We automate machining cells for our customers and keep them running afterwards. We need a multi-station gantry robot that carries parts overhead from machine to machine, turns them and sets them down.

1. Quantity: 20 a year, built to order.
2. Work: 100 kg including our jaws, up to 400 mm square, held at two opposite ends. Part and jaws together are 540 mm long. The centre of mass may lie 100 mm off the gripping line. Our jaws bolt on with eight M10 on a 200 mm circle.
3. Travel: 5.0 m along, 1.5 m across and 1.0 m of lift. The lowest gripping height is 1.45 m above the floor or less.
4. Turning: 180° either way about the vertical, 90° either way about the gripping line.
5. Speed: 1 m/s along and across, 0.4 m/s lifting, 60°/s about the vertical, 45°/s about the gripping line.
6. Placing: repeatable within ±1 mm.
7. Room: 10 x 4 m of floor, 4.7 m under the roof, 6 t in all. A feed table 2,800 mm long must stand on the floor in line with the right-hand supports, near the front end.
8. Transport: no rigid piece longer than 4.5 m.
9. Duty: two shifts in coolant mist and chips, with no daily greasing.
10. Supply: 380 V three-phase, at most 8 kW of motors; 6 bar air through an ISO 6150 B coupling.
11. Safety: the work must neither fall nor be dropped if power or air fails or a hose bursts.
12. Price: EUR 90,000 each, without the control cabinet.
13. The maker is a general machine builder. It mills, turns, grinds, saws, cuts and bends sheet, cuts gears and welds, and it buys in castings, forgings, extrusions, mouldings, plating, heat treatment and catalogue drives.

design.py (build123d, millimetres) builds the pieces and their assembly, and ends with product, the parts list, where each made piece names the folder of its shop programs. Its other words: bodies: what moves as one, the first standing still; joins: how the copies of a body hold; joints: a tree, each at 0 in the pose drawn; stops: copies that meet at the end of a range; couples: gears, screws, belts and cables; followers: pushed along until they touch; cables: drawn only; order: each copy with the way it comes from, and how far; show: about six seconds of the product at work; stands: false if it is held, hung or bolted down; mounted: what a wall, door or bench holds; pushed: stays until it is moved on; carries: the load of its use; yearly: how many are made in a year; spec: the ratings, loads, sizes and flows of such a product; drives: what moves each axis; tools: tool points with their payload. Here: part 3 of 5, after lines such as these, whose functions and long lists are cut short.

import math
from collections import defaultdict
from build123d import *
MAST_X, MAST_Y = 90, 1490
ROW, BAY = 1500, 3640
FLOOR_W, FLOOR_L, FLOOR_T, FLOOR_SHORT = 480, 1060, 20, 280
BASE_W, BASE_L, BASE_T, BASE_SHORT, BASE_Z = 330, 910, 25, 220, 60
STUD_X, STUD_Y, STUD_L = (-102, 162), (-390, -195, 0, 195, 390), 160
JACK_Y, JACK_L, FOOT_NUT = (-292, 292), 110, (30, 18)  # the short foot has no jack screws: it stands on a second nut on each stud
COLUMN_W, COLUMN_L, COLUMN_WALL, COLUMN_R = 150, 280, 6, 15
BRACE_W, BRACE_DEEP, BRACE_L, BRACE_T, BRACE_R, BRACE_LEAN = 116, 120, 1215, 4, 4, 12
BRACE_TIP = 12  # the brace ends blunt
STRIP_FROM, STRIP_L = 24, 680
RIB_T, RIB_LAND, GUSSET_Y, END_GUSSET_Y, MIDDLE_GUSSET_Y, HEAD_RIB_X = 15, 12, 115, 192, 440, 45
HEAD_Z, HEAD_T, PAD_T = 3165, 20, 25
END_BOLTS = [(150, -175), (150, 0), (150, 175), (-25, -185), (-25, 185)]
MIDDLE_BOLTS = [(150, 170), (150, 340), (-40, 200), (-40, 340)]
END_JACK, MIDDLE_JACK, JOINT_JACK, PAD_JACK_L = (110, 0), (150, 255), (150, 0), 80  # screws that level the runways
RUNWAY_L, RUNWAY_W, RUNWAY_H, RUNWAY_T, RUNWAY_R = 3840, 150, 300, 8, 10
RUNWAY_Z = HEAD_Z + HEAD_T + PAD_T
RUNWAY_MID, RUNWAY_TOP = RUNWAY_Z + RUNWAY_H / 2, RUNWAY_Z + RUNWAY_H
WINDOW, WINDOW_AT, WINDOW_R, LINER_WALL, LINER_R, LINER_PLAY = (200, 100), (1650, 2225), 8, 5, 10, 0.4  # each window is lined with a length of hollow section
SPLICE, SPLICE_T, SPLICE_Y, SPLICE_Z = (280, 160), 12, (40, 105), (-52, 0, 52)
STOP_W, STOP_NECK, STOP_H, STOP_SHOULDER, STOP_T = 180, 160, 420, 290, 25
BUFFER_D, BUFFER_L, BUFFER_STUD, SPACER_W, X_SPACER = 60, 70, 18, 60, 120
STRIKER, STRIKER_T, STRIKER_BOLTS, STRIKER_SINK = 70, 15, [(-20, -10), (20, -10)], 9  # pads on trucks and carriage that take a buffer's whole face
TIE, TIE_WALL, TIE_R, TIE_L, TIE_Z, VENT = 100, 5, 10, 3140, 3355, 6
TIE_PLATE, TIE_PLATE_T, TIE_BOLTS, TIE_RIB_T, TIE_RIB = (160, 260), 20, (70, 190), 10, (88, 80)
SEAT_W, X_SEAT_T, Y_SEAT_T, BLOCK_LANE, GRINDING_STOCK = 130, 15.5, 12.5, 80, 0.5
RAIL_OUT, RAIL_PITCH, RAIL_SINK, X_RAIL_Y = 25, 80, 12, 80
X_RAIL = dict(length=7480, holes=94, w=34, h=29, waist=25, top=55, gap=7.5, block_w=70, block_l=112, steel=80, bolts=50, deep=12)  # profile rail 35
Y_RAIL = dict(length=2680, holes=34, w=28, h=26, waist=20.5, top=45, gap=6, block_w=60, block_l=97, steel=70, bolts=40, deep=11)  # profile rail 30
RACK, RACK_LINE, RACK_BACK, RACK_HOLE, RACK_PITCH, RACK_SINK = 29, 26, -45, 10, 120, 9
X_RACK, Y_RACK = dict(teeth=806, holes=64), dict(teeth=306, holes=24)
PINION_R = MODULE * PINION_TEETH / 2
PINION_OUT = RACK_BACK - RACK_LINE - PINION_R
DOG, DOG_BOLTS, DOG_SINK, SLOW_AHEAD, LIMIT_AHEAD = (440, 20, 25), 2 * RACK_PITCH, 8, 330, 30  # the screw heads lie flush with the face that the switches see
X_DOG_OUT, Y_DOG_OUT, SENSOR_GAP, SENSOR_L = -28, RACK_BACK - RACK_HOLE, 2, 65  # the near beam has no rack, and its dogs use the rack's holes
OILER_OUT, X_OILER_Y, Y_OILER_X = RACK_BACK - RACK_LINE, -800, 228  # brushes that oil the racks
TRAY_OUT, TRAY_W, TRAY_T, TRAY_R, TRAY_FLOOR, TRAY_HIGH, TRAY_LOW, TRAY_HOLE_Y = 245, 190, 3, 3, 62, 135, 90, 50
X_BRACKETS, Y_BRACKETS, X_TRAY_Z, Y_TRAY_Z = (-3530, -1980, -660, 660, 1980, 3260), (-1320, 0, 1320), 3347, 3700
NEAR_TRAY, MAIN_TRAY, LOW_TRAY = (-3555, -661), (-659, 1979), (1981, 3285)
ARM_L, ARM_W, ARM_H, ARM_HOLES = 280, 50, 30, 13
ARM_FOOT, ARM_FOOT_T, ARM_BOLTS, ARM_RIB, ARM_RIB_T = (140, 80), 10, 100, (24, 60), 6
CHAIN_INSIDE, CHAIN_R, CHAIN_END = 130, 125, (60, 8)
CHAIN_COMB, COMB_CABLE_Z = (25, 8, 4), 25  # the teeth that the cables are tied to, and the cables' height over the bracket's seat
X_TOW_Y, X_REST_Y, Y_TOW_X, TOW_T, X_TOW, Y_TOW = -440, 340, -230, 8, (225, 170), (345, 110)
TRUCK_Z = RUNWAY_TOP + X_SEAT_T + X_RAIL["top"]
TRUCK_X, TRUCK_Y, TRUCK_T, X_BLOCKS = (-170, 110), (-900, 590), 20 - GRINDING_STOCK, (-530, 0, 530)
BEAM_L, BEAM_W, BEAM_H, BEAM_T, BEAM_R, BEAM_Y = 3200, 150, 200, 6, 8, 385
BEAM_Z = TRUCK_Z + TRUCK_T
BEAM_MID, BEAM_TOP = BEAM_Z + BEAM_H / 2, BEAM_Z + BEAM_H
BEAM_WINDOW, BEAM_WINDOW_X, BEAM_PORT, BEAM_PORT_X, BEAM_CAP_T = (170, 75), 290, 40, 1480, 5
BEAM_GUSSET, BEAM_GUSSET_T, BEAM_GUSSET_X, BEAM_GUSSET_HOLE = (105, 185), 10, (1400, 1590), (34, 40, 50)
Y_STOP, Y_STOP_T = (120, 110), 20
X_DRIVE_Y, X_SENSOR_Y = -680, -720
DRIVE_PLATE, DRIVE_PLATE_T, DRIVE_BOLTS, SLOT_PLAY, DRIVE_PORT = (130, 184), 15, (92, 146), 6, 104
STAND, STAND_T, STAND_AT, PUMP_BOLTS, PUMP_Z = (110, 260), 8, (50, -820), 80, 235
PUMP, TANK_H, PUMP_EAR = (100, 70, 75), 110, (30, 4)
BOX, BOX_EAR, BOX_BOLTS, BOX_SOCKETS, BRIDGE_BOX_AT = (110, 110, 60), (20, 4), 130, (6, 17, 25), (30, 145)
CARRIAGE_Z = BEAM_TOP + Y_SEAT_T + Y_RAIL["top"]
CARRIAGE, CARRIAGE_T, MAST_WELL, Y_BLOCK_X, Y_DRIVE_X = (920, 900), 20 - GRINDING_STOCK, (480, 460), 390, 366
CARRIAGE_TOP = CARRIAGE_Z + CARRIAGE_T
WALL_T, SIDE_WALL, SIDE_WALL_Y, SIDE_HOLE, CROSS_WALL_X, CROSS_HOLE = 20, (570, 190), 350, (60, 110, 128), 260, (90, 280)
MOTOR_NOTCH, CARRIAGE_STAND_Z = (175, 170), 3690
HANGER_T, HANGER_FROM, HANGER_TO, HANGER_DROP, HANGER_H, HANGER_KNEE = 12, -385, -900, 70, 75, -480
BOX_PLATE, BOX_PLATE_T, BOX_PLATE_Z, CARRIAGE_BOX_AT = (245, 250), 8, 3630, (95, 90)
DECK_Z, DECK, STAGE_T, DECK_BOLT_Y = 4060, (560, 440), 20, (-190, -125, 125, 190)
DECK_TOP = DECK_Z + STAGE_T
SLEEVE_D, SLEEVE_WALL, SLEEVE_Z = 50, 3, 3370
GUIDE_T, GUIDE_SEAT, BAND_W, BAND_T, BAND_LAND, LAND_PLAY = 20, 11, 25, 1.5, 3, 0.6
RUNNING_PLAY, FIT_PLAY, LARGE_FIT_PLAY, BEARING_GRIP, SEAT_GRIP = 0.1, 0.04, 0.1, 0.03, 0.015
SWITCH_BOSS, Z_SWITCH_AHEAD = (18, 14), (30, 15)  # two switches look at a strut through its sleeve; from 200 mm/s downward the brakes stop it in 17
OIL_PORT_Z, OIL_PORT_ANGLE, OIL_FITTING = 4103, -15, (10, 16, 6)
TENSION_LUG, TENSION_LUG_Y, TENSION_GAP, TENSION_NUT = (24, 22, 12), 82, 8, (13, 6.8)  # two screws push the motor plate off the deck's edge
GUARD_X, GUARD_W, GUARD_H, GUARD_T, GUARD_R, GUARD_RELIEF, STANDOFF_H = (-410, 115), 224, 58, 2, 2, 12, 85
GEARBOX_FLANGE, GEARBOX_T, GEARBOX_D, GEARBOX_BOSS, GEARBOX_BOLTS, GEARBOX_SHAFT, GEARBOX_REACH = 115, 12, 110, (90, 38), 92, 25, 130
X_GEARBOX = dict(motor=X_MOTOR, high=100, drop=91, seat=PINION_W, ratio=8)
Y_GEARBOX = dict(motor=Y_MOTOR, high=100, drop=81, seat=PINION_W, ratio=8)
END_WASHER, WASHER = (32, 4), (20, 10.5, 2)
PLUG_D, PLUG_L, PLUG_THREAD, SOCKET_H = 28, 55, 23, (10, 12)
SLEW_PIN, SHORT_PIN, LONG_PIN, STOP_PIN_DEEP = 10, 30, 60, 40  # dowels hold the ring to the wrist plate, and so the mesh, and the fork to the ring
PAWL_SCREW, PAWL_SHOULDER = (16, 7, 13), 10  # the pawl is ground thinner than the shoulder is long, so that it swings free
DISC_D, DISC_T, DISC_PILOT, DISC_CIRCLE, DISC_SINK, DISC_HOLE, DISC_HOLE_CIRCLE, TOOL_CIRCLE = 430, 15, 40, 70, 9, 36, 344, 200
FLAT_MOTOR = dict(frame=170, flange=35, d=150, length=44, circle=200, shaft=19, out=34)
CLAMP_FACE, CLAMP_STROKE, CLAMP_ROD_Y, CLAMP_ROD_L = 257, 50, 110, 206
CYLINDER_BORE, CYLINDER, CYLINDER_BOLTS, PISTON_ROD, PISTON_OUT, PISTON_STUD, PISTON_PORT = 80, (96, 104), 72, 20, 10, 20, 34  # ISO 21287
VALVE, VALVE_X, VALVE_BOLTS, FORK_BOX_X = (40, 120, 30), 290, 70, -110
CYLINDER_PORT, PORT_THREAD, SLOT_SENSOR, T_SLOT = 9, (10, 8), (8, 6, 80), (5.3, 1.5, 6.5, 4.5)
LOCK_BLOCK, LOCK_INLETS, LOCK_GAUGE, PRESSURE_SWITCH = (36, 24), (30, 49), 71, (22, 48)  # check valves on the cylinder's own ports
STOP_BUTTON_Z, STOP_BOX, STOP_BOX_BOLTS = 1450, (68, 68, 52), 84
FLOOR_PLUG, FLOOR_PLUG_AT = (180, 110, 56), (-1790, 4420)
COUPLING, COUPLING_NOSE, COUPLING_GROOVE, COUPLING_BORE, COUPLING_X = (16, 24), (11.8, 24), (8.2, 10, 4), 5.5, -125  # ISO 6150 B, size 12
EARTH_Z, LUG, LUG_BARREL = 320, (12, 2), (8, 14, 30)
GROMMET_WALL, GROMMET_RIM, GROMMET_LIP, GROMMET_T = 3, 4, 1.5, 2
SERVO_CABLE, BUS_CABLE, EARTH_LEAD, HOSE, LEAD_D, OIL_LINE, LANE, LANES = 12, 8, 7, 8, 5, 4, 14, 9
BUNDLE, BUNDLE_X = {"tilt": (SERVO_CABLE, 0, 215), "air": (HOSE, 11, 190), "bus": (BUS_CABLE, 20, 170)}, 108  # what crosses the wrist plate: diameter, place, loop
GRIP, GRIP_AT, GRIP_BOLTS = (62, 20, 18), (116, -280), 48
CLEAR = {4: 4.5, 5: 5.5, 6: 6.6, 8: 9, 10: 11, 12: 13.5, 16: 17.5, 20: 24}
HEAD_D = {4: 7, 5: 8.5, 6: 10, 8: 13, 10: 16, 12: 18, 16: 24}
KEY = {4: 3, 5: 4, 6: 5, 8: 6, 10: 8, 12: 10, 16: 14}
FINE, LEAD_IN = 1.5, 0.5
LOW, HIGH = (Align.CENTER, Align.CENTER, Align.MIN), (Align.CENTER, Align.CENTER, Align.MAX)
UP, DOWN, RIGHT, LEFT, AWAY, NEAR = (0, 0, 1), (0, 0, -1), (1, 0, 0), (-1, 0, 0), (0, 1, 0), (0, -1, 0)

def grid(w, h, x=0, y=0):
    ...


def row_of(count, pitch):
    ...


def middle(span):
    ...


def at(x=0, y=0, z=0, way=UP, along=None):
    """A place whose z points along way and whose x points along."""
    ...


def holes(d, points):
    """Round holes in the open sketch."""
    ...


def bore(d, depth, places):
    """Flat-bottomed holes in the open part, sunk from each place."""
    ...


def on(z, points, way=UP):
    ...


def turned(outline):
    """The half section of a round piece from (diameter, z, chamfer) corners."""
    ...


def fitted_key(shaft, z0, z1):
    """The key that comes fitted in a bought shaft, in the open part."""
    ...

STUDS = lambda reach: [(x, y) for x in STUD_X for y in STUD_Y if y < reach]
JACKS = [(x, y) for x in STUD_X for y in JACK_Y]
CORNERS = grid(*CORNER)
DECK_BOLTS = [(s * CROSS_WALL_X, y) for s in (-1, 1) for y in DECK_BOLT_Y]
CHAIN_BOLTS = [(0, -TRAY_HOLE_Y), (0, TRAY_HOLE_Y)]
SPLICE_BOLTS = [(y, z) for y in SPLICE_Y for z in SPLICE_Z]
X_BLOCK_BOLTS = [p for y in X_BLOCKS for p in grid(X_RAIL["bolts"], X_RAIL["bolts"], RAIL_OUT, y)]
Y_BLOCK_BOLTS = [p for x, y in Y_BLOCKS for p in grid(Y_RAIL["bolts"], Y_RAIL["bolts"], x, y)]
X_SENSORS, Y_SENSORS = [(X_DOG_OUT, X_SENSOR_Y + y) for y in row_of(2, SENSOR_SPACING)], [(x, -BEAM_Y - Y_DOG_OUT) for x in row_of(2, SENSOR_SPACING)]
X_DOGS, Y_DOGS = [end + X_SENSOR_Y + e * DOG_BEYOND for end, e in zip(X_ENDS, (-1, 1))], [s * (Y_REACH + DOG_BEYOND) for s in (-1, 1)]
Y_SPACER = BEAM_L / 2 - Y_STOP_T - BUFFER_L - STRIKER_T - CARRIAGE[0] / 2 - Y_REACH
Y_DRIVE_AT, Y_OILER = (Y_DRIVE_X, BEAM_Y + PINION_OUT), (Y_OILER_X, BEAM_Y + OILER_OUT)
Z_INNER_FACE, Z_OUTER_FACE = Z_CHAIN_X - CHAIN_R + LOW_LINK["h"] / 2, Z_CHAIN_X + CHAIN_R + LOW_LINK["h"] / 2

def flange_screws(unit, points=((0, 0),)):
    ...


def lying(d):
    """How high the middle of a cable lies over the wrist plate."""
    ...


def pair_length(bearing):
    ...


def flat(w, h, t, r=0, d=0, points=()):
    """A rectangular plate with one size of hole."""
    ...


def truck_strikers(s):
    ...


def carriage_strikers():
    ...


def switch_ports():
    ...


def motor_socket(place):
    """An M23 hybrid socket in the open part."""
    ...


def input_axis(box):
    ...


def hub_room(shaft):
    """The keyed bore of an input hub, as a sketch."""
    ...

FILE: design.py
def make_reducer_input():
    with BuildPart() as hub:
        revolve(turned([(0, -20), (40, -20), (40, 4.2), (56, 4.2), (56, 13.8), (40, 13.8), (40, 30, 1), (0, 30)]), Axis.Z)
        extrude(hub_room(FLAT_MOTOR["shaft"]).moved(Pos(0, 0, 30)), amount=-30, mode=Mode.SUBTRACT)
    return hub.part


def flat_rotor_outline(play):
    gap, front = 5 * play, -FLAT_MOTOR["length"]
    return [(25 + play, front + 8 - gap), (96 + 10 * play, front + 8 - gap), (96 + 10 * play, -6 + gap), (25 + play, -6 + gap), (25 + play, 8 - gap), (90 + 10 * play, 8 - gap), (90 + 10 * play, 13 + gap), (10 + play, 13 + gap), (10 + play, 27 + gap), (0, 27 + gap)]


def make_flat_motor_case():
    """The square back's seat lies on z = 0, the round body hangs below, the socket points to +y."""
    frame, t = FLAT_MOTOR["frame"], FLAT_MOTOR["flange"]
    with BuildPart() as case:
        with BuildSketch():
            RectangleRounded(frame, frame, 12)
            holes(CLEAR[8], flange_screws(FLAT_MOTOR))
        extrude(amount=t)
        with BuildSketch(Plane.XY.offset(t)):
            Circle(48)
            Circle(30, mode=Mode.SUBTRACT)
        extrude(amount=-4, mode=Mode.SUBTRACT)
        bore(15, DISC_SINK, on(t, flange_screws(FLAT_MOTOR)))
        Cylinder(FLAT_MOTOR["d"] / 2, FLAT_MOTOR["length"], align=HIGH)
        motor_socket(at(0, frame / 2, t / 2, AWAY))
        revolve(turned([(0, -FLAT_MOTOR["length"]), (25 + RUNNING_PLAY, -FLAT_MOTOR["length"]), *flat_rotor_outline(RUNNING_PLAY)]), Axis.Z, mode=Mode.SUBTRACT)
    return case.part


def make_flat_motor_rotor():
    d, front = FLAT_MOTOR["shaft"], -FLAT_MOTOR["length"]
    end = front - FLAT_MOTOR["out"]
    with BuildPart() as rotor:
        revolve(turned([(0, end), (d, end, LEAD_IN), (d, front - 2), (25, front - 2), *flat_rotor_outline(0)]), Axis.Z)
        fitted_key(d, end + 2, front - 8)
    return rotor.part


def cylinder_ports(out=0):
    return [at(0, CYLINDER[0] / 2 + out, z, AWAY) for z in (CYLINDER_PORT, CYLINDER[1] - CYLINDER_PORT)]


def lock_block_top(z):
    return at(0, CYLINDER[0] / 2 + LOCK_BLOCK[1], z, AWAY)


def sensor_slot():
    """The T-slot in the cylinder's +x side."""
    (neck, lip, wide, deep), side = T_SLOT, CYLINDER[0] / 2
    half = [(side, neck / 2), (side - lip, neck / 2), (side - lip, wide / 2), (side - deep, wide / 2)]
    return half + [(x, -y) for x, y in half[::-1]]


def make_cylinder_body():
    """Its front face lies on z = 0 and the rod comes out below; the ports point to +y."""
    side, long = CYLINDER
    with BuildPart() as body:
        with BuildSketch():
            RectangleRounded(side, side, 8)
            holes(8.5, grid(CYLINDER_BOLTS, CYLINDER_BOLTS))
            Polygon(*sensor_slot(), align=None, mode=Mode.SUBTRACT)
        extrude(amount=long)
        bore(PORT_THREAD[0], PORT_THREAD[1] + 2, cylinder_ports())
        revolve(turned([(0, 0), (PISTON_ROD + RUNNING_PLAY, 0), (PISTON_ROD + RUNNING_PLAY, 16), (CYLINDER_BORE, 16), (CYLINDER_BORE, long - 16), (0, long - 16)]), Axis.Z, mode=Mode.SUBTRACT)
    return body.part


def make_cylinder_rod():
    back = CYLINDER[1] - 16
    with BuildPart() as piston:
        revolve(turned([(0, -PISTON_OUT - PISTON_STUD), (16, -PISTON_OUT - PISTON_STUD, 1), (16, -PISTON_OUT), (PISTON_ROD, -PISTON_OUT), (PISTON_ROD, 16 + CLAMP_STROKE), (CYLINDER_BORE - RUNNING_PLAY, 16 + CLAMP_STROKE), (CYLINDER_BORE - RUNNING_PLAY, back), (0, back)]), Axis.Z)
    return piston.part


def make_slot_sensor():
    """Its own grub screws clamp it in the cylinder's slot, and it reads the piston's magnet: open, gripping, or shut on nothing."""
    wide, high, long = SLOT_SENSOR
    with BuildPart() as sensor:
        with Locations(((CYLINDER[0] + high) / 2, 0, CYLINDER[1] / 2)):
            Box(high, wide, long)
        fillet(sensor.edges().filter_by(Axis.Z).group_by(Axis.X)[-1], 1.5)
        with BuildSketch(Plane.XY.offset(CYLINDER[1] / 2)):
            Polygon(*sensor_slot(), align=None)
        extrude(amount=long / 2, both=True)
    return sensor.part


def make_lock_block():
    """It lies on both ports of the cylinder, and lets air out of one end only while the other is fed."""
    wide, high = LOCK_BLOCK
    with BuildPart() as block:
        with Locations((0, (CYLINDER[0] + high) / 2, CYLINDER[1] / 2)):
            Box(wide, high, CYLINDER[1] - 2)
        with Locations(*[lock_block_top(z) for z in LOCK_INLETS]):  # push-in fittings with throttles
            Cylinder(7, 14, align=LOW)
        bore(PORT_THREAD[0] + 0.2, high, cylinder_ports(high))
        bore(PORT_THREAD[0], PORT_THREAD[1] + 2, [lock_block_top(LOCK_GAUGE)])
    return block.part


def make_banjo_bolt():
    return hexagon(14, 6, shank=(PORT_THREAD[0], LOCK_BLOCK[1] + PORT_THREAD[1]))


def make_pressure_switch():
    d, high = PRESSURE_SWITCH
    with BuildPart() as switch:
        add(hexagon(19, 8, shank=PORT_THREAD))
        revolve(turned([(0, 8), (d, 8), (d, high - 12, 2), (12, high - 12), (12, high), (0, high)]), Axis.Z)
    return switch.part


# ---------------------------------------------------------------- Bought: chains, electrics and fittings
def chain_ends(size, runs):
    """The seats of an energy chain's two end plates: outside on the first run, inside on the second."""
    return [(runs[0], -CHAIN_R - size["h"] / 2), (runs[1], CHAIN_R - size["h"] / 2)]


def make_energy_chain(size, runs):
    """Its bend lies about z at the origin, and both runs lead to +x."""
    (bar_l, bar_t, inset), end_l, h, pitch, side = size["bar"], CHAIN_END[0], size["h"], size["pitch"], size["side"]
    straight = [Pos(x, s * CHAIN_R) for s, run in zip((-1, 1), runs) for x in range(pitch // 2, int(run - end_l / 2 - bar_l / 2), pitch)]
    count = round(math.pi * CHAIN_R / pitch)
    bend = [Rot(0, 0, (k + 0.5) * 180 / count) * Pos(0, CHAIN_R) for k in range(count)]
    with BuildPart() as chain:
        with BuildSketch(Plane.XY.offset(CHAIN_INSIDE / 2), Plane.XY.offset(-CHAIN_INSIDE / 2 - side)):
            Circle(CHAIN_R + h / 2)
            Circle(CHAIN_R - h / 2, mode=Mode.SUBTRACT)
            Rectangle(2 * CHAIN_R, 4 * CHAIN_R, align=(Align.MIN, Align.CENTER), mode=Mode.SUBTRACT)
            for s, run in zip((-1, 1), runs):
                with Locations((0, s * CHAIN_R)):
                    Rectangle(run + end_l / 2, h, align=(Align.MIN, Align.CENTER))
            with Locations(*[link * Pos(pitch / 2, s * h / 2) for link in straight for s in (-1, 1)]):  # gaps between links
                Rectangle(3, 12, mode=Mode.SUBTRACT)
        extrude(amount=side)
        with Locations(*[link * Pos(0, s * (h / 2 - inset - bar_t / 2)) for link in straight + bend for s in (-1, 1)]):
            Box(bar_l, bar_t, CHAIN_INSIDE)
    return chain.part


def make_chain_bracket():
    """Its comb, toward +x, holds each cable by a tie."""
    long, wide, t = CHAIN_COMB
    with BuildPart() as bracket:
        add(flat(CHAIN_END[0], CHAIN_INSIDE, CHAIN_END[1], 0, 6, CHAIN_BOLTS))
        with Locations(*[((CHAIN_END[0] + long) / 2, y, CHAIN_END[1]) for y in row_of(LANES, LANE)]):
            Box(long, wide, t, align=HIGH)
    return bracket.part


def make_grommet(d, t):
    """For a hole d in a plate that lies from z = 0 to t; its rim is on top."""
    inside, rim, lip = d - 2 * GROMMET_WALL, d + 2 * GROMMET_RIM, d + 2 * GROMMET_LIP
    with BuildPart() as grommet:
        revolve(turned([(inside, -GROMMET_T), (d - 1, -GROMMET_T), (lip, 0), (d, 0), (d, t), (rim, t), (rim, t + GROMMET_T, 1), (inside, t + GROMMET_T, 1)]), Axis.Z)
    return grommet.part


def make_cable_grip():
    """A split block that squeezes the bundle, which runs along y."""
    with BuildPart() as grip:
        Box(*GRIP, align=LOW)
        bore(CLEAR[5], GRIP[2], on(GRIP[2], [(s * GRIP_BOLTS / 2, 0) for s in (-1, 1)]))
        for d, lane, _ in BUNDLE.values():
            bore(d, GRIP[1], [at(BUNDLE_X + lane - GRIP_AT[0], GRIP[1] / 2, lying(d), AWAY)])
    return grip.part


def make_earth_lug():
    """Its palm lies on z = 0 and its barrel points to -y."""
    (w, t), (d, near, far) = LUG, LUG_BARREL
    with BuildPart() as lug:
        with BuildSketch():
            with Locations((0, -near / 2)):
                SlotCenterToCenter(near, w, rotation=90)
            holes(CLEAR[6], [(0, 0)])
        extrude(amount=t)
        with Locations(at(0, -near, d / 2 + 0.5, NEAR)):
            Cylinder(d / 2, far - near, align=LOW)
    return lug.part


def make_buffer(d, high, thread, stud):
    with BuildPart() as buffer:
        Cylinder(d / 2, high, align=LOW)
        fillet(buffer.edges().sort_by(Axis.Z)[-1], d / 8)
        Cylinder(thread / 2, stud, align=HIGH)
    return buffer.part


def make_pump():
    """Its back lies on z = 0 with its screws on the x axis; it hangs toward -y."""
    (w, deep, high), (ear, t) = PUMP, PUMP_EAR
    with BuildPart() as pump:
        with BuildSketch():
            RectangleRounded(w, ear, 5)
            holes(CLEAR[6], [(s * PUMP_BOLTS / 2, 0) for s in (-1, 1)])
        extrude(amount=t)
        with BuildSketch(Plane.XY):
            with Locations((0, -ear / 2 - high / 2 + 2)):
                RectangleRounded(w, high + 4, 6)
        extrude(amount=deep)
    return pump.part


def make_pump_tank():
    w, deep, high = PUMP
    with BuildPart() as tank:
        with BuildSketch(Plane.XZ.offset(PUMP_EAR[0] / 2 + high)):
            with Locations((0, deep / 2)):
                RectangleRounded(w - 14, deep - 6, 12)
        extrude(amount=TANK_H)
    return tank.part


def eared_box(size, bolts):
    (w, h, high), (ear, t) = size, BOX_EAR
    with BuildPart() as box:
        with BuildSketch():
            RectangleRounded(w, h, 8)
        extrude(amount=high)
        fillet(box.faces().sort_by(Axis.Z)[-1].edges(), 3)
        with BuildSketch():
            SlotCenterToCenter(bolts, ear)
            holes(CLEAR[5], [(s * bolts / 2, 0) for s in (-1, 1)])
        extrude(amount=t)
    return box.part


def make_distributor_box():
    with BuildPart() as box:
        add(eared_box(BOX, BOX_BOLTS))
        with Locations(*[at(x, BOX[1] / 2, BOX[2] / 2, AWAY) for x in row_of(*BOX_SOCKETS[:2])]):  # keyed M12 sockets with their plugs
            Cylinder(7, BOX_SOCKETS[2], align=LOW)
    return box.part


def make_stop_box():
    with BuildPart() as box:
        add(eared_box(STOP_BOX, STOP_BOX_BOLTS))
        with Locations(at(0, -STOP_BOX[1] / 2, STOP_BOX[2] / 2, NEAR)):  # cable gland
            Cylinder(10, 20, align=LOW)
    return box.part


def make_stop_button():
    with BuildPart() as button:
        revolve(turned([(0, 0), (28, 0), (28, 16), (40, 16), (40, 28, 4), (0, 28)]), Axis.Z)
    return button.part


def make_valve():
    with BuildPart() as valve:
        Box(*VALVE, align=LOW)
        bore(CLEAR[5], VALVE[2], on(VALVE[2], [(0, s * VALVE_BOLTS / 2) for s in (-1, 1)]))
        with Locations(*[at(s * VALVE[0] / 2, y, VALVE[2] / 2, (s, 0, 0)) for s in (-1, 1) for y in (-9, 9)]):  # air fittings and coil socket
            Cylinder(7, 14, align=LOW)
    return valve.part


def make_sensor():
    """The M12 barrel of an inductive switch, a tooth sensor or an oil brush, face down on z = 0."""
    with BuildPart() as sensor:
        Cylinder(6, SENSOR_L, align=LOW)
        chamfer(sensor.edges().filter_by(GeomType.CIRCLE), LEAD_IN)
    return sensor.part


def make_sensor_nut():
    return hexagon(18, 6, hole=(12, 6))


def make_motor_plug():
    with BuildPart() as plug:
        revolve(turned([(PLUG_THREAD, 0), (PLUG_D, 0, 1), (PLUG_D, 20), (PLUG_D - 4, 22), (PLUG_D - 4, PLUG_L, 3), (0, PLUG_L), (0, SOCKET_H[1] + 1), (PLUG_THREAD, SOCKET_H[1] + 1)]), Axis.Z)
    return plug.part


def make_floor_plug():
    with BuildPart() as hood:
        Box(*FLOOR_PLUG, align=LOW)
        fillet(hood.edges().filter_by(Axis.Y), 10)
        with Locations(at(0, FLOOR_PLUG[1] / 2, FLOOR_PLUG[2] / 2, AWAY)):  # the recess for the keyed inserts
            Box(FLOOR_PLUG[0] - 20, FLOOR_PLUG[2] - 20, 15, align=HIGH, mode=Mode.SUBTRACT)
    return hood.part


def make_air_coupling():
    (d, long), (nose, out), (neck, ahead, wide) = COUPLING, COUPLING_NOSE, COUPLING_GROOVE
    with BuildPart() as coupling:
        revolve(turned([(COUPLING_BORE, 0), (d, 0, 1), (d, long), (nose, long), (nose, long + ahead), (neck, long + ahead), (neck, long + ahead + wide), (nose, long + ahead + wide),
                        (nose, long + out, 1), (COUPLING_BORE, long + out)]), Axis.Z)
    return coupling.part


# ---------------------------------------------------------------- Bought: fasteners
def make_cap_screw(d, long):
    with BuildPart() as screw:
        Cylinder(HEAD_D[d] / 2, d, align=LOW)
        Cylinder(d / 2, long, align=HIGH)
        with BuildSketch(Plane.XY.offset(d)):
            RegularPolygon(KEY[d] / 2, 6, major_radius=False)
        extrude(amount=-0.55 * d, mode=Mode.SUBTRACT)
    return screw.part


def make_button_screw(long):
    with BuildPart() as screw:
        revolve(turned([(0, -long), (6, -long), (6, 0), (10.5, 0), (10.5, 1), (6, 3.3), (0, 3.3)]), Axis.Z)
        with BuildSketch(Plane.XY.offset(3.3)):
            RegularPolygon(2, 6, major_radius=False)
        extrude(amount=-2, mode=Mode.SUBTRACT)
    return screw.part


def hexagon(flats, high, hole=0, shank=None):
    with BuildPart() as piece:
        with BuildSketch():
            RegularPolygon(flats / 2, 6, major_radius=False)
        extrude(amount=high)
        if shank:
            Cylinder(shank[0] / 2, shank[1], align=HIGH)
        if hole:
            bore(hole[0], hole[1], [at(z=high)])
    return piece.part


def make_jack_screw():
    return hexagon(30, 12.5, shank=(20, JACK_L))


def make_foot_nut():
    return hexagon(*FOOT_NUT, hole=(20, FOOT_NUT[1]))


def make_tension_nut():
    return hexagon(*TENSION_NUT, hole=(8, TENSION_NUT[1]))


def make_oil_fitting():
    flats, high, stud = OIL_FITTING
    return hexagon(flats, high, hole=(2.5, high + stud), shank=(6, stud))


def make_pawl_screw():
    """Its shoulder seats on z = 0, and the thread points down."""
    head, high, stud = PAWL_SCREW
    d, neck = SLEW_PIN - FIT_PLAY, PAWL_SHOULDER + 2 * RUNNING_PLAY
    with BuildPart() as screw:
        revolve(turned([(0, -stud), (8, -stud, LEAD_IN), (8, 0), (d, 0), (d, neck), (head, neck), (head, neck + high, LEAD_IN), (0, neck + high)]), Axis.Z)
        with BuildSketch(Plane.XY.offset(neck + high)):
            RegularPolygon(KEY[6] / 2, 6, major_radius=False)
        extrude(amount=-4, mode=Mode.SUBTRACT)
    return screw.part


def make_standoff():
    return hexagon(10, STANDOFF_H, hole=(6, 14), shank=(6, 10))


def make_dowel(d, long):
    with BuildPart() as pin:
        revolve(turned([(0, 0), (d, 0, LEAD_IN), (d, long, LEAD_IN), (0, long)]), Axis.Z)
    return pin.part


def make_stud():
    with BuildPart() as stud:
        Cylinder(10, STUD_L, align=HIGH)
    return stud.part


def make_washer():
    with BuildPart() as washer:
        with BuildSketch():
            Circle(WASHER[0] / 2)
            Circle(WASHER[1] / 2, mode=Mode.SUBTRACT)
        extrude(amount=WASHER[2])
    return washer.part


def make_end_washer():
    with BuildPart() as washer:
        with BuildSketch():
            Circle(END_WASHER[0] / 2)
            Circle(CLEAR[8] / 2, mode=Mode.SUBTRACT)
        extrude(amount=END_WASHER[1])
    return washer.part


# ---------------------------------------------------------------- Putting it together
PLACES, BODIES, JOINS, ORDER = defaultdict(list), defaultdict(list), [], []


class Bench:
    """A body, a frame of reference on it and a list of assembly steps."""

    def __init__(self, body, frame=Location(), steps=ORDER):
        self.body, self.frame, self.steps = body, frame, steps

    def moved(self, place=Location(), body=None):
        return Bench(body or self.body, self.frame * place, self.steps)

    def aside(self, place=Location(), body=None):
        """A bench of its own, for a group that is built first and fitted as one."""
        return Bench(body or self.body, self.frame * place, [])

    def point(self, x=0, y=0, z=0):
        return [round(v, 3) for v in (self.frame * Pos(x, y, z)).position]

    def way(self, way):
        return [round(a - b, 4) for a, b in zip(self.point(*way), self.point())]

    def copy(self, name, place=Location(), body=None):
        PLACES[name].append(self.frame * place)
        BODIES[body or self.body].append(f"{name}-{len(PLACES[name])}")
        return BODIES[body or self.body][-1]

    def step(self, copies, way, travel, then=None, **more):
        """then: a second move, for pieces that can't come all the way in a straight line."""
        way_in = {"path": [[travel * v for v in self.way(way)], self.way(then)]} if then else {"from": self.way(way), "travel": travel}
        self.steps.append({"put": copies, **way_in, **more} if self.steps else {"put": copies})
        return copies

    def put(self, name, places, way=UP, travel=40, body=None, **more):
        return self.step([self.copy(name, place, body) for place in places], way, travel, **more)

    def join(self, how, name, places, way, to, travel=40):
        copies = self.put(name, places, way, travel)
        JOINS.extend([copy, other, how] for copy in copies for other in to)
        return copies

    def weld(self, name, places, way, to, travel=40):
        return self.join("weld", name, places, way, to, travel)

    def screws(self, d, long, places, kind="Cap screw", **more):
        way = tuple((places[0] * Pos(0, 0, 1)).position - places[0].position)
        return self.put(f"{kind} M{d}x{long}", places, way, long + 5, **more)

    def band(self, d, top):
        """A guide band, opened and laid into the groove under top."""
        self.steps.append({"put": [self.copy(f"Guide band {d:g}", at(z=top - BAND_LAND - BAND_W))], "in_place": "opened"})

    def fit(self, bench, name, way, travel):
        self.steps.append({"group": name, "steps": bench.steps})
        self.steps.append({"put": ["@" + name], **({"from": self.way(way), "travel": travel} if len(self.steps) > 1 else {})})


def upright(x, y, z, along, up, t):
    """The place of a plate whose x and y point along and up, with its thickness centred on the point."""
    return at(x, y, z, tuple(Vector(along).cross(Vector(up))), along) * Pos(0, 0, -t / 2)


SIDES = {"left": -1, "right": 1}
FRAME = Bench("frame")
ROWS = {side: FRAME.moved(Pos(s * ROW, 0) * Rot(0, 0, 90 - 90 * s)) for side, s in SIDES.items()}  # +x points outward


def stand_column(side, y):
    site = ROWS[side].moved(Pos(0, SIDES[side] * y))
    short, is_end, foot = (side, y) == ("right", -BAY), y != 0, BASE_Z + BASE_T
    reach = BASE_SHORT if short else BASE_L / 2
    site.put("Short floor plate" if short else "Floor plate", [Location()])
    site.put("Stud", on(STUD_L, STUDS(reach)), UP, FLOOR_T + 5)
    if short:
        site.put("Foot nut", on(BASE_Z - FOOT_NUT[1], STUDS(reach)), UP, STUD_L)
    column = site.aside()
    base = column.put("Short base plate" if short else "Base plate", [at(z=BASE_Z)])
    if not short:
        column.put("Jack screw", on(FLOOR_T + JACK_L, JACKS), UP, JACK_L)
    post = column.weld("Button column tube" if (side, y) == ("left", BAY) else "Column tube", [at(z=foot)], UP, base)
    sin, cos = math.sin(math.radians(BRACE_LEAN)), math.cos(math.radians(BRACE_LEAN))
    for e in (-1,) if short else (-1, 1):
        heel = e * (COLUMN_L / 2 + BRACE_L * sin + BRACE_TIP * cos)
        brace = column.aside(at(0, heel, foot + (BRACE_R + BRACE_T) * sin, (0, -e * cos, -sin), (0, -e * sin, cos)))
        bent = brace.put("Brace", [Location()])
        brace.weld("Brace strip", [at(STRIP_FROM + STRIP_L / 2, 0, BRACE_DEEP - BRACE_T)], UP, bent)
        column.fit(brace, bent[0].lower(), (0, e, 0), 200)
        JOINS.extend([bent[0], other, "weld"] for other in base + post)
    column.weld("Foot gusset", [upright(COLUMN_W / 2, e * GUSSET_Y, foot, RIGHT, UP, RIB_T) for e in (-1, 1)], RIGHT, base + post, 140)
    if short:
        column.weld("Inner foot gusset", [upright(-COLUMN_W / 2, e * GUSSET_Y, foot, LEFT, UP, RIB_T) for e in (-1, 1)], LEFT, base + post, 140)
    head = column.weld("End head plate" if is_end else "Middle head plate", [at(z=HEAD_Z)], UP, post)
    column.weld("Head gusset", [upright(COLUMN_W / 2, e * GUSSET_Y, HEAD_Z, RIGHT, DOWN, RIB_T) for e in (-1, 1)], RIGHT, head + post, 140)
    for e in (-1, 1):
        column.weld("End head rib" if is_end else "Middle head rib", [upright(HEAD_RIB_X, e * COLUMN_L / 2, HEAD_Z, (0, e, 0), DOWN, RIB_T)], (0, e, 0), head + post, 350)
    if not is_end:
        column.screws(16, 25, on(HEAD_Z + HEAD_T - 25, [JOINT_JACK], DOWN))
    site.fit(column, post[0].lower(), UP, STUD_L)
    for x in STUD_X:
        site.put("Foot nut", on(foot, [stud for stud in STUDS(reach) if stud[0] == x]), UP, STUD_L - foot + 10, then=(2 * x, 0, 0))


def lay_runway_half(side, e):
    """One bay of a runway; e is its direction in the row's own frame."""
    site, near, out = ROWS[side], e * SIDES[side] < 0, (0, e, 0)
    half = site.aside()
    name = "Outer runway shell" if side == "right" else "Near tray runway shell" if near else "Far tray runway shell"
    outer, wall = half.put(name, [at(RUNWAY_W / 2, 0, RUNWAY_MID, LEFT, out)]), RUNWAY_W / 2 - RUNWAY_T
    half.weld("Splice backer", [at(wall, e * middle(SPLICE_Y), RUNWAY_MID, LEFT)], LEFT, outer, RUNWAY_W / 2)
    if side == "left":
        half.weld("Bracket backer", [at(wall, -y, X_TRAY_Z - ARM_H / 2, LEFT) for y in X_BRACKETS if y * e < 0], LEFT, outer, RUNWAY_W / 2)
    inner = half.weld("Inner runway shell", [at(-RUNWAY_W / 2, 0, RUNWAY_MID, RIGHT, out)], LEFT, outer)
    half.weld("Window liner", [at(-RUNWAY_W / 2, e * y, RUNWAY_MID, RIGHT) for y in WINDOW_AT], LEFT, inner + outer, RUNWAY_W + 10)
    half.weld("Runway seat", [at(0, e * RUNWAY_L / 2, RUNWAY_TOP, UP, NEAR)], UP, inner + outer)
    end_pad = half.weld("End pad", [at(0, e * BAY, RUNWAY_Z - PAD_T)], DOWN, inner + outer)
    middle_pad = half.weld("Middle pad", [at(z=RUNWAY_Z - PAD_T) if e > 0 else at(z=RUNWAY_Z, way=DOWN)], DOWN, inner + outer)
    for pad, ys in (end_pad, (BAY - END_GUSSET_Y, BAY + END_GUSSET_Y)), (middle_pad, (MIDDLE_GUSSET_Y,)):
        half.weld("Head gusset", [upright(RUNWAY_W / 2, e * y, RUNWAY_Z, RIGHT, UP, RIB_T) for y in ys], RIGHT, pad + outer, 140)
    stop = half.weld("Stop plate", [upright(0, e * (RUNWAY_L + STOP_T / 2), RUNWAY_Z, RIGHT, UP, STOP_T)], out, inner + outer + end_pad)
    if near:
        half.weld("Runway buffer spacer", [at(RAIL_OUT, e * RUNWAY_L, BEAM_Z, (0, -e, 0))], UP, stop, 80)
    half.screws(16, PAD_JACK_L, on(RUNWAY_Z - PAD_T + PAD_JACK_L, [(END_JACK[0], e * BAY), (MIDDLE_JACK[0], e * MIDDLE_JACK[1])]))
    site.fit(half, inner[0].lower(), UP, 500)
    bolts = [(x, e * BAY + y) for x, y in END_BOLTS] + [(x, e * y) for x, y in MIDDLE_BOLTS]
    for long, outside in (40, False), (60, True):
        site.put(f"Cap screw M16x{long}", on(HEAD_Z, [(x, y) for x, y in bolts if (x > RUNWAY_W / 2) == outside], DOWN), DOWN, 300, then=(500, 0, 0))


def bolt_on_tie(e):
    site = FRAME.moved(Rot(0, 0, 90 - 90 * e) * Pos(0, RUNWAY_L + STOP_T, TIE_Z))
    tie = site.aside()
    bar = tie.put("Tie tube", [at(0, TIE_PLATE_T + TIE / 2)])
    for s in (-1, 1):
        plate = tie.weld("Tie plate", [at(s * ROW, 0, 0, AWAY)], NEAR, bar)
        tie.weld("Tie cap", [upright(s * (TIE_L + TIE_RIB_T) / 2, TIE_PLATE_T, 0, AWAY, UP, TIE_RIB_T)], (s, 0, 0), bar + plate)
        for k in (-1, 1):
            tie.weld("Tie rib", [upright(s * (ROW - (TIE_PLATE[0] - TIE_RIB_T) / 2), TIE_PLATE_T, k * TIE / 2, AWAY, (0, 0, k), TIE_RIB_T)], (0, 0, k), bar + plate, 100)
    site.fit(tie, bar[0].lower(), AWAY, 200)
    site.screws(16, 40, [at(s * ROW + x, TIE_PLATE_T, z, AWAY) for s in (-1, 1) for x, z in grid(*TIE_BOLTS)])


def lay_rail(site, name, rail, blocks, body, long):
    """The site lies on the seat's top, x along it and y outward. The blocks come on their rail, and are pushed aside for the screws under them."""
    site = site.moved(Pos(0, RAIL_OUT))
    runners = [site.copy(f"{name} guide block", at(x), body) for x in blocks]
    site.step([site.copy(f"{name} rail")] + runners, UP, 150)
    screws, covered = row_of(rail["holes"], RAIL_PITCH), lambda x: any(abs(x - b) < rail["block_l"] / 2 + HEAD_D[8] for b in blocks)
    site.screws(8, long, on(rail["h"] - RAIL_SINK, [(x, 0) for x in screws if not covered(x)]))
    site.screws(8, long, on(rail["h"] - RAIL_SINK, [(x, 0) for x in screws if covered(x)]), aside={copy: site.way((2 * RAIL_PITCH, 0, 0)) for copy in runners})


def lay_rack(site, name, rack):
    site = site.moved(Pos(0, RACK_BACK))
    bar = site.put(f"{name} rack", [Location()], UP, 150)
    site.screws(8, 30, on(RACK - RACK_SINK, [(x, -RACK_HOLE) for x in row_of(rack["holes"], RACK_PITCH)]))
    return bar[0]


def fit_buffer(site, x, y, z, way):
    return site.put("Buffer", [at(x, y, z, way)], way, BUFFER_STUD + 5, then=(0, 0, 400))[0]


def fit_dog(site):
    site.put("Limit dog", [Location()])
    site.screws(8, 25, on(DOG[2] - DOG_SINK, [(x, 0) for x in row_of(2, DOG_BOLTS)]))


def fit_strikers(site, places):
    pads = []
    for face in map(site.moved, places):
        pads += face.put("Striker pad", [Location()], UP, 20)
        face.screws(8, 20, on(STRIKER_T - STRIKER_SINK, STRIKER_BOLTS))
    return pads

def hang_tray(site, brackets, sections):
    """The site lies on a beam's outer face at the height of the tray's underside, x outward."""
    out, screws = TRAY_OUT - RUNWAY_W / 2, []
    for y in brackets:
        bracket = site.aside(Pos(0, y))
        foot = bracket.put("Bracket foot", [at(0, 0, -ARM_H / 2, RIGHT)])
        arm = bracket.weld("Bracket arm", [at(ARM_FOOT_T)], RIGHT, foot)
        bracket.weld("Bracket rib", [upright(ARM_FOOT_T, 0, 0, UP, RIGHT, ARM_RIB_T)], UP, foot + arm)
        site.fit(bracket, foot[0].lower(), RIGHT, 300)
        site.screws(10, 30, [at(ARM_FOOT_T, y + s * ARM_BOLTS / 2, -ARM_H / 2, RIGHT) for s in (-1, 1)])
    for name, span in sections:
        site.put(name, [at(out + s * TRAY_W / 2, middle(span), 0, UP, (0, s, 0)) for s in (-1, 1)], UP, 200)
        screws += [(out + s * TRAY_HOLE_Y, y + e * ARM_HOLES) for y in brackets for e in (-1, 1) for s in (-1, 1) if min(span) < y + e * ARM_HOLES < max(span)]
    site.screws(6, 12, on(TRAY_T, screws), "Button screw")


def plug_in(site, place):
    """A motor's plug; returns its cable end as a bench whose z leads away."""
    site = site.moved(place * Pos(0, 0, SOCKET_H[0]))
    site.put("Motor plug", [Location()], UP, SOCKET_H[1] + 5)
    return site.moved(Pos(0, 0, PLUG_L))


def retain(site, place, body):
    """An end washer and its screw, which hold a keyed hub against its shaft's shoulder."""
    site = site.moved(place, body)
    site.put("End washer", [Location()], UP, 10)
    site.screws(8, 20, [at(z=END_WASHER[1])])


def fit_motor(site, motor, rotor_body, roll=0):
    """The site's z points along the shaft from the flange's face, and its x toward the socket."""
    name = motor["name"]
    parts = site.step([site.copy(f"{name} motor"), site.copy(f"{name} motor rotor", Rot(0, 0, roll), rotor_body)], DOWN, motor["out"] + 10)
    site.screws(motor["screw"], motor["bolt"], on(-motor["flange"], flange_screws(motor), DOWN))
    return parts, plug_in(site, at(motor["frame"] / 2 - 1, 0, -motor["plug"], RIGHT))


DRIVES = {}


def gear_drive(site, axis, kind, box, pinion, turn, roll, long):
    """Gearbox, pinion and motor on a site whose x points toward the motor; turn is where the pinion's first tooth stands."""
    motor, shaft, rotor = box["motor"], f"{axis} pinion", f"{axis} rotor"
    feed, gearhead = input_axis(box) * Rot(0, 0, roll), site.aside()
    case, output, hub = gearhead.step([gearhead.copy(f"{kind} gearbox"), gearhead.copy(f"{kind} gearbox output", Rot(0, 0, turn), shaft), gearhead.copy(f"{kind} gearbox input", feed, rotor)], UP, 0)

    def fit_pinion(bench):
        wheel = bench.put(pinion, [Pos(0, 0, -box["drop"]) * Rot(0, 0, turn)], DOWN, box["seat"] + 5, shaft)
        retain(bench, at(z=-box["drop"], way=DOWN), shaft)
        return wheel[0]

    wheel = fit_pinion(gearhead) if pinion == "Rack pinion" else None  # the small pinion passes through the seat, the large one follows from below
    site.fit(gearhead, case.lower(), UP, box["drop"] + 20)
    site.screws(8, long, on(GEARBOX_T, grid(GEARBOX_BOLTS, GEARBOX_BOLTS)))
    wheel = wheel or fit_pinion(site)
    face = site.moved(feed * Pos(0, 0, GEARBOX_REACH) * Rot(180, 0, 0))
    parts, plug = fit_motor(face, motor, rotor)
    DRIVES[axis] = dict(motor=parts, output=output, input=hub, pinion=wheel, plug=plug, site=site, box=box)


def clamp_slots(site, z, points):
    site.put("Washer", on(z, points), UP, 10)
    site.screws(10, 30, on(z + WASHER[2], points))


def rack_drive(site, axis, kind, box, along, turn, roll):
    """The slotted plate sets the mesh: along is the direction of its slots."""
    plate = site.moved(at(along=along))
    plate.put("Drive plate", [Location()])
    clamp_slots(plate, DRIVE_PLATE_T, grid(*DRIVE_BOLTS))
    gear_drive(site.moved(at(z=DRIVE_PLATE_T, along=NEAR)), axis, kind, box, "Rack pinion", turn, roll, 25)


def fit_pump(site):
    """The site is on the face of a stand, between the two screws, y up."""
    site.step([site.copy("Lubricator"), site.copy("Lubricator tank")], UP, 40)
    site.screws(6, 12, on(PUMP_EAR[1], [(s * PUMP_BOLTS / 2, 0) for s in (-1, 1)]))
    return site


def fit_sensors(site, points, face, plate_top, name="Limit switch"):
    """Threaded barrels, screwed in to their gap and locked by a nut."""
    for x, y in points:
        site.put(name, [at(x, y, face)], UP, SENSOR_L)
        site.put("Switch nut", [at(x, y, plate_top)], UP, SENSOR_L)
    return [site.moved(Pos(x, y, face + SENSOR_L)) for x, y in points]


def fit_grommet(site, d, t, place):
    """The place lies on the plate's far face, and its z points through the plate."""
    site = site.moved(place)
    site.put(f"Grommet {d}", [Location()], UP, t + 10)


def fit_box(site, name="Distributor box", bolts=BOX_BOLTS):
    site.step([site.copy(name)] + [site.copy("Stop button", at(z=STOP_BOX[2]))] if name == "Stop button box" else [site.copy(name)], UP, 40)
    site.screws(5, 12, on(BOX_EAR[1], [(s * bolts / 2, 0) for s in (-1, 1)]))
    return site


# Frame
for side in SIDES:
    for y in (-BAY, 0, BAY):
        stand_column(side, y)
for side in SIDES:
    for e in (-1, 1):
        lay_runway_half(side, e)
for row in ROWS.values():
    row.put("Splice plate", [at(RUNWAY_W / 2, 0, RUNWAY_MID, RIGHT)], RIGHT)
    row.screws(12, 35, [at(RUNWAY_W / 2 + SPLICE_T, s * y, RUNWAY_MID + z, RIGHT) for y, z in SPLICE_BOLTS for s in (-1, 1)])
for e in (-1, 1):
    bolt_on_tie(e)
X_RACKS = {}
for side, s in SIDES.items():
    track = ROWS[side].moved(at(z=RUNWAY_TOP + X_SEAT_T, along=NEAR))
    lay_rail(track.moved(Pos(-s * X_RAIL_Y, 0)), "X", X_RAIL, [-s * (MAST_Y + y - X_RAIL_Y) for y in X_BLOCKS], "bridge", 30)
    X_RACKS[side] = lay_rack(track, "X", X_RACK)
X_BUFFERS = {(s, e): fit_buffer(FRAME, s * (ROW + RAIL_OUT), e * (RUNWAY_L - (X_SPACER if e < 0 else 0)), BEAM_Z, (0, -e, 0)) for s in (-1, 1) for e in (-1, 1)}
X_DOG_Z, Y_DOG_Z = RUNWAY_TOP + X_SEAT_T, BEAM_TOP + Y_SEAT_T
for y in X_DOGS:
    fit_dog(FRAME.moved(at(-ROW - X_DOG_OUT, y, X_DOG_Z, UP, AWAY)))
mirrored = lambda span: [-y for y in span]
hang_tray(ROWS["left"].moved(Pos(RUNWAY_W / 2, 0, X_TRAY_Z)), mirrored(X_BRACKETS), [("Near tray side", mirrored(NEAR_TRAY)), ("Main tray side", mirrored(MAIN_TRAY)), ("Low tray side", mirrored(LOW_TRAY))])
STOP_STATION = fit_box(FRAME.moved(at(-ROW, BAY + COLUMN_L / 2, STOP_BUTTON_Z, AWAY, LEFT)), "Stop button box", STOP_BOX_BOLTS)  # it faces away from the working space, beside the cabinet
EARTH = FRAME.moved(at(COLUMN_W / 2 - ROW, BAY, EARTH_Z, RIGHT))  # the paint is masked here
EARTH.put("Earth lug", [Location()])
EARTH.screws(6, 8, [at(z=LUG[1])])

# Bridge
BRIDGE = Bench("bridge", Pos(0, MAST_Y))


def weld_bridge():
    bridge, shells, trucks = BRIDGE.aside(), {}, {}
    for e in (-1, 1):
        beam, inward = bridge.aside(), (0, -e, 0)  # shells[e, 1] is a beam's outer half
        shells[e, 1] = beam.put("Tray beam shell" if e > 0 else "Beam shell", [at(0, e * (BEAM_Y + BEAM_W / 2), BEAM_MID, inward, (e, 0, 0))])
        if e > 0:
            beam.weld("Bracket backer", [at(x, BEAM_Y + BEAM_W / 2 - BEAM_T, Y_TRAY_Z - ARM_H / 2, NEAR) for x in Y_BRACKETS], NEAR, shells[e, 1], BEAM_W / 2)
        shells[e, -1] = beam.weld("Beam shell", [at(0, e * (BEAM_Y - BEAM_W / 2), BEAM_MID, (0, e, 0), (-e, 0, 0))], inward, shells[e, 1])
        bridge.fit(beam, "far beam" if e > 0 else "near beam", UP, 40)
        if e < 0:
            for side, s in SIDES.items():
                trucks[s] = bridge.weld(f"{side.title()} truck plate", [at(s * ROW, 0, TRUCK_Z)], DOWN, shells[e, -1] + shells[e, 1])
        else:
            JOINS.extend([shells[e, k][0], trucks[s][0], "weld"] for k in (-1, 1) for s in (-1, 1))
        both = shells[e, -1] + shells[e, 1]
        bridge.weld("Beam cap", [at(BEAM_L / 2, e * BEAM_Y, BEAM_MID, RIGHT)], RIGHT, both)
        rail_seat = bridge.weld("Beam seat", [at(0, e * BEAM_Y, BEAM_TOP, UP, (e, 0, 0))], UP, both)
        for s in (-1, 1):
            for k in (-1, 1):
                bridge.weld("Beam gusset", [upright(s * x, e * (BEAM_Y + k * BEAM_W / 2), BEAM_Z, (0, e * k, 0), UP, BEAM_GUSSET_T) for x in BEAM_GUSSET_X], UP, shells[e, k] + trucks[s], 220)
            stop = bridge.weld("Beam stop", [upright(s * (BEAM_L - Y_STOP_T) / 2, e * BEAM_Y, BEAM_TOP + Y_STOP[1] / 2, AWAY, UP, Y_STOP_T)], UP, both + rail_seat)
            bridge.weld("Beam buffer spacer", [at(s * (BEAM_L / 2 - Y_STOP_T), e * BEAM_Y, CARRIAGE_TOP, (-s, 0, 0))], UP, stop, 80)
    bridge.weld("Truck tow plate", [at(-ROW - TRUCK_X[1] - X_TOW[0] / 2, y, BEAM_Z - TOW_T, UP, LEFT) for y in (X_TOW_Y, X_REST_Y)], LEFT, trucks[-1])
    for s in (-1, 1):
        bridge.weld("Pump stand", [upright(s * (ROW + STAND_AT[0]), STAND_AT[1], BEAM_Z + STAND[1] / 2, RIGHT, UP, STAND_T)], UP, trucks[s])
    pads = {s: fit_strikers(bridge.moved(Pos(s * ROW, 0, TRUCK_Z)), truck_strikers(s)) for s in (-1, 1)}
    BRIDGE.fit(bridge, "bridge", UP, 400)
    BRIDGE.screws(8, 30, on(BEAM_Z, [(s * (ROW + x), y) for s in (-1, 1) for x, y in X_BLOCK_BOLTS]))
    return pads


X_PADS = weld_bridge()
for e in (-1, 1):
    track = BRIDGE.moved(at(0, e * BEAM_Y, BEAM_TOP + Y_SEAT_T, UP, (e, 0, 0)))
    lay_rail(track, "Y", Y_RAIL, [e * (MAST_X + s * Y_BLOCK_X) for s in (-1, 1)], "carriage", 25)
Y_RACK_COPY = lay_rack(track, "Y", Y_RACK)
Y_BUFFERS = {(s, e): fit_buffer(BRIDGE, s * (BEAM_L / 2 - Y_STOP_T - Y_SPACER), e * BEAM_Y, CARRIAGE_TOP, (-s, 0, 0)) for s in (-1, 1) for e in (-1, 1)}
for x in Y_DOGS:
    fit_dog(BRIDGE.moved(Pos(x, -BEAM_Y - Y_DOG_OUT, Y_DOG_Z)))
hang_tray(BRIDGE.moved(at(0, BEAM_Y + BEAM_W / 2, Y_TRAY_Z, UP, AWAY)), Y_BRACKETS, [("Main tray side", [y - middle(MAIN_TRAY) for y in MAIN_TRAY])])
X_SWITCHES = fit_sensors(BRIDGE, [(-ROW - x, y) for x, y in X_SENSORS], X_DOG_Z + DOG[2] + SENSOR_GAP, BEAM_Z)
PUMPS, OILERS = {}, {}
for side, s in SIDES.items():
    OILERS[side], = fit_sensors(BRIDGE, [(s * (ROW + OILER_OUT), X_OILER_Y)], RUNWAY_TOP + X_SEAT_T + RACK, BEAM_Z, "Oil brush")
    PUMPS[side] = fit_pump(BRIDGE.moved(at(s * (ROW + STAND_AT[0]), STAND_AT[1] - STAND_T / 2, BEAM_Z + PUMP_Z, NEAR)))
    rolled = math.degrees((MAST_Y + X_DRIVE_Y) / PINION_R)
    rack_drive(BRIDGE.moved(Pos(s * (ROW + PINION_OUT), X_DRIVE_Y, BEAM_Z)), f"X {side}", "X", X_GEARBOX, RIGHT, 180 - s * (90 + rolled), -90 * s)
BRIDGE_BOX = fit_box(BRIDGE.moved(at(-ROW - BRIDGE_BOX_AT[0], BRIDGE_BOX_AT[1], BEAM_Z, UP, LEFT)))
fit_grommet(BRIDGE, BEAM_PORT, BEAM_T, at(BEAM_PORT_X, BEAM_T - BEAM_Y - BEAM_W / 2, BEAM_MID, NEAR))

# Carriage
CARRIAGE_SITE = Bench("carriage", Pos(MAST_X, MAST_Y))
HANGER_X = Z_INNER_FACE


def fit_deck(carriage):
    """The deck is bolted on before the carriage is lifted: with its long sleeves it couldn't come in over the carriage under the roof."""
    deck = carriage.aside()
    plate, watched = deck.put("Deck", [at(z=DECK_Z)]), CORNERS[2]
    deck.weld("Strut sleeve", on(SLEEVE_Z, [corner for corner in CORNERS if corner != watched]), DOWN, plate)
    sleeve = deck.weld("Switch sleeve", on(SLEEVE_Z, [watched]), DOWN, plate)
    bosses = [Pos(*watched, SLEEVE_Z) * port * Pos(0, 0, -SLEEVE_WALL) for port in switch_ports()]
    deck.weld("Switch boss", bosses, AWAY, sleeve, 20)
    switches = [fit_sensors(deck.moved(boss), [(0, 0)], 0, SWITCH_BOSS[1])[0] for boss in bosses]
    carriage.fit(deck, "deck", UP, DECK_TOP - SLEEVE_Z + 20)
    carriage.screws(10, 40, on(DECK_TOP, DECK_BOLTS))
    return switches


def weld_carriage():
    carriage = CARRIAGE_SITE.aside()
    base = carriage.put("Carriage base", [at(z=CARRIAGE_Z)])
    cross = carriage.weld("Carriage cross wall", [upright(s * CROSS_WALL_X, 0, (CARRIAGE_TOP + DECK_Z) / 2, AWAY, UP, WALL_T) for s in (-1, 1)], UP, base)
    walls = carriage.weld("Carriage side wall", [upright(0, e * (SIDE_WALL_Y + WALL_T / 2), CARRIAGE_TOP + SIDE_WALL[1] / 2, RIGHT, UP, WALL_T) for e in (-1, 1)], UP, base + cross, 220)
    carriage.weld("Carriage tow plate", [at(Y_TOW_X, SIDE_WALL_Y + WALL_T + Y_TOW[0] / 2, Y_TRAY_Z + TRAY_T + 2 * CHAIN_R - TOW_T, UP, AWAY)], AWAY, walls[1:])
    hanger = carriage.weld("Chain hanger", [at(HANGER_X, 0, CARRIAGE_TOP, RIGHT)], NEAR, base, 80)
    carriage.weld("Box plate", [at(HANGER_X + BOX_PLATE[0] / 2, HANGER_TO, BOX_PLATE_Z + BOX_PLATE[1] / 2, NEAR)], NEAR, hanger)
    carriage.weld("Pump stand", [at(CARRIAGE[0] / 2, 0, CARRIAGE_STAND_Z + STAND[1] / 2, RIGHT)], RIGHT, base)
    pads = fit_strikers(carriage.moved(Pos(0, 0, CARRIAGE_Z)), carriage_strikers())
    switches = fit_deck(carriage)
    CARRIAGE_SITE.fit(carriage, "carriage", UP, 470)  # the sleeves clear the bridge's rails
    CARRIAGE_SITE.screws(8, 30, on(CARRIAGE_TOP, Y_BLOCK_BOLTS))
    return pads, switches


Y_PADS, Z_SWITCHES = weld_carriage()
Y_SWITCHES = fit_sensors(CARRIAGE_SITE, Y_SENSORS, Y_DOG_Z + DOG[2] + SENSOR_GAP, CARRIAGE_TOP)
OILERS["carriage"], = fit_sensors(CARRIAGE_SITE, [Y_OILER], BEAM_TOP + Y_SEAT_T + RACK, CARRIAGE_TOP, "Oil brush")
fit_grommet(CARRIAGE_SITE, SIDE_HOLE[0], WALL_T, at(SIDE_HOLE[1], -SIDE_WALL_Y, CARRIAGE_TOP + SIDE_HOLE[2], NEAR))
fit_grommet(CARRIAGE_SITE, CROSS_HOLE[0], WALL_T, at(CROSS_WALL_X + WALL_T / 2, 0, (CARRIAGE_TOP + DECK_Z) / 2, LEFT))
rack_drive(CARRIAGE_SITE.moved(Pos(*Y_DRIVE_AT, CARRIAGE_TOP)), "Y", "Y", Y_GEARBOX, AWAY, 180 + math.degrees((MAST_X + Y_DRIVE_X) / PINION_R), -90)
PUMPS["carriage"] = fit_pump(CARRIAGE_SITE.moved(at(CARRIAGE[0] / 2 + STAND_T, 0, CARRIAGE_STAND_Z + PUMP_Z, RIGHT)))
CARRIAGE_BOX = fit_box(CARRIAGE_SITE.moved(at(HANGER_X + CARRIAGE_BOX_AT[0], HANGER_TO - BOX_PLATE_T, BOX_PLATE_Z + CARRIAGE_BOX_AT[1], NEAR)))


# Mast
def pair_places(bearing, first):
    """The places of the lower and the upper bearing of a back-to-back pair."""
    return at(z=first + bearing["t"], way=DOWN), at(z=first + bearing["t"] + bearing["web"])


def press_cone(site, bearing, place, shaft, body):
    site.moved(body=body).join("press", f"Bearing {bearing['bore']} cone", [place], UP, shaft, 130)


def fit_housing(site, housing, z, bearing, first):
    """A housing with both cups of its pair."""
    seat = site.aside()
    case = seat.put(housing, [at(z=z)])
    for place, way in zip(pair_places(bearing, first), (DOWN, UP)):
        seat.join("press", f"Bearing {bearing['bore']} cup", [place], way, case, bearing["t"] + 20)
    site.fit(seat, housing.lower(), UP, 130)
    return case


def lock_pair(site, bearing, first, shaft, body, nut):
    """The upper cone and the lock nut."""
    press_cone(site, bearing, pair_places(bearing, first)[1], shaft, body)
    site.put(f"Lock nut {nut}", [at(z=first + pair_length(bearing))], UP, 130, body)


def fit_bearings(site, housing, z, bearing, first, shaft, body, nut):
    """A housing with a back-to-back pair, onto a shaft that stands ready: lower cone, housing with both cups, upper cone, lock nut. The cones turn with body."""
    press_cone(site, bearing, pair_places(bearing, first)[0], shaft, body)
    case = fit_housing(site, housing, z, bearing, first)
    lock_pair(site, bearing, first, shaft, body, nut)
    return case


def fit_bushes(site, name, bush, points, z, way, long):
    """Flanged bushes whose bodies point along way from the plate's face at z."""
    back = tuple(-v for v in way)
    site.put(name, on(z, points, way), back, bush["length"] + 10)
    site.screws(bush["screw"], long, on(z - way[2] * (bush["t"] - bush["screw"]), flange_screws(bush, points), back))
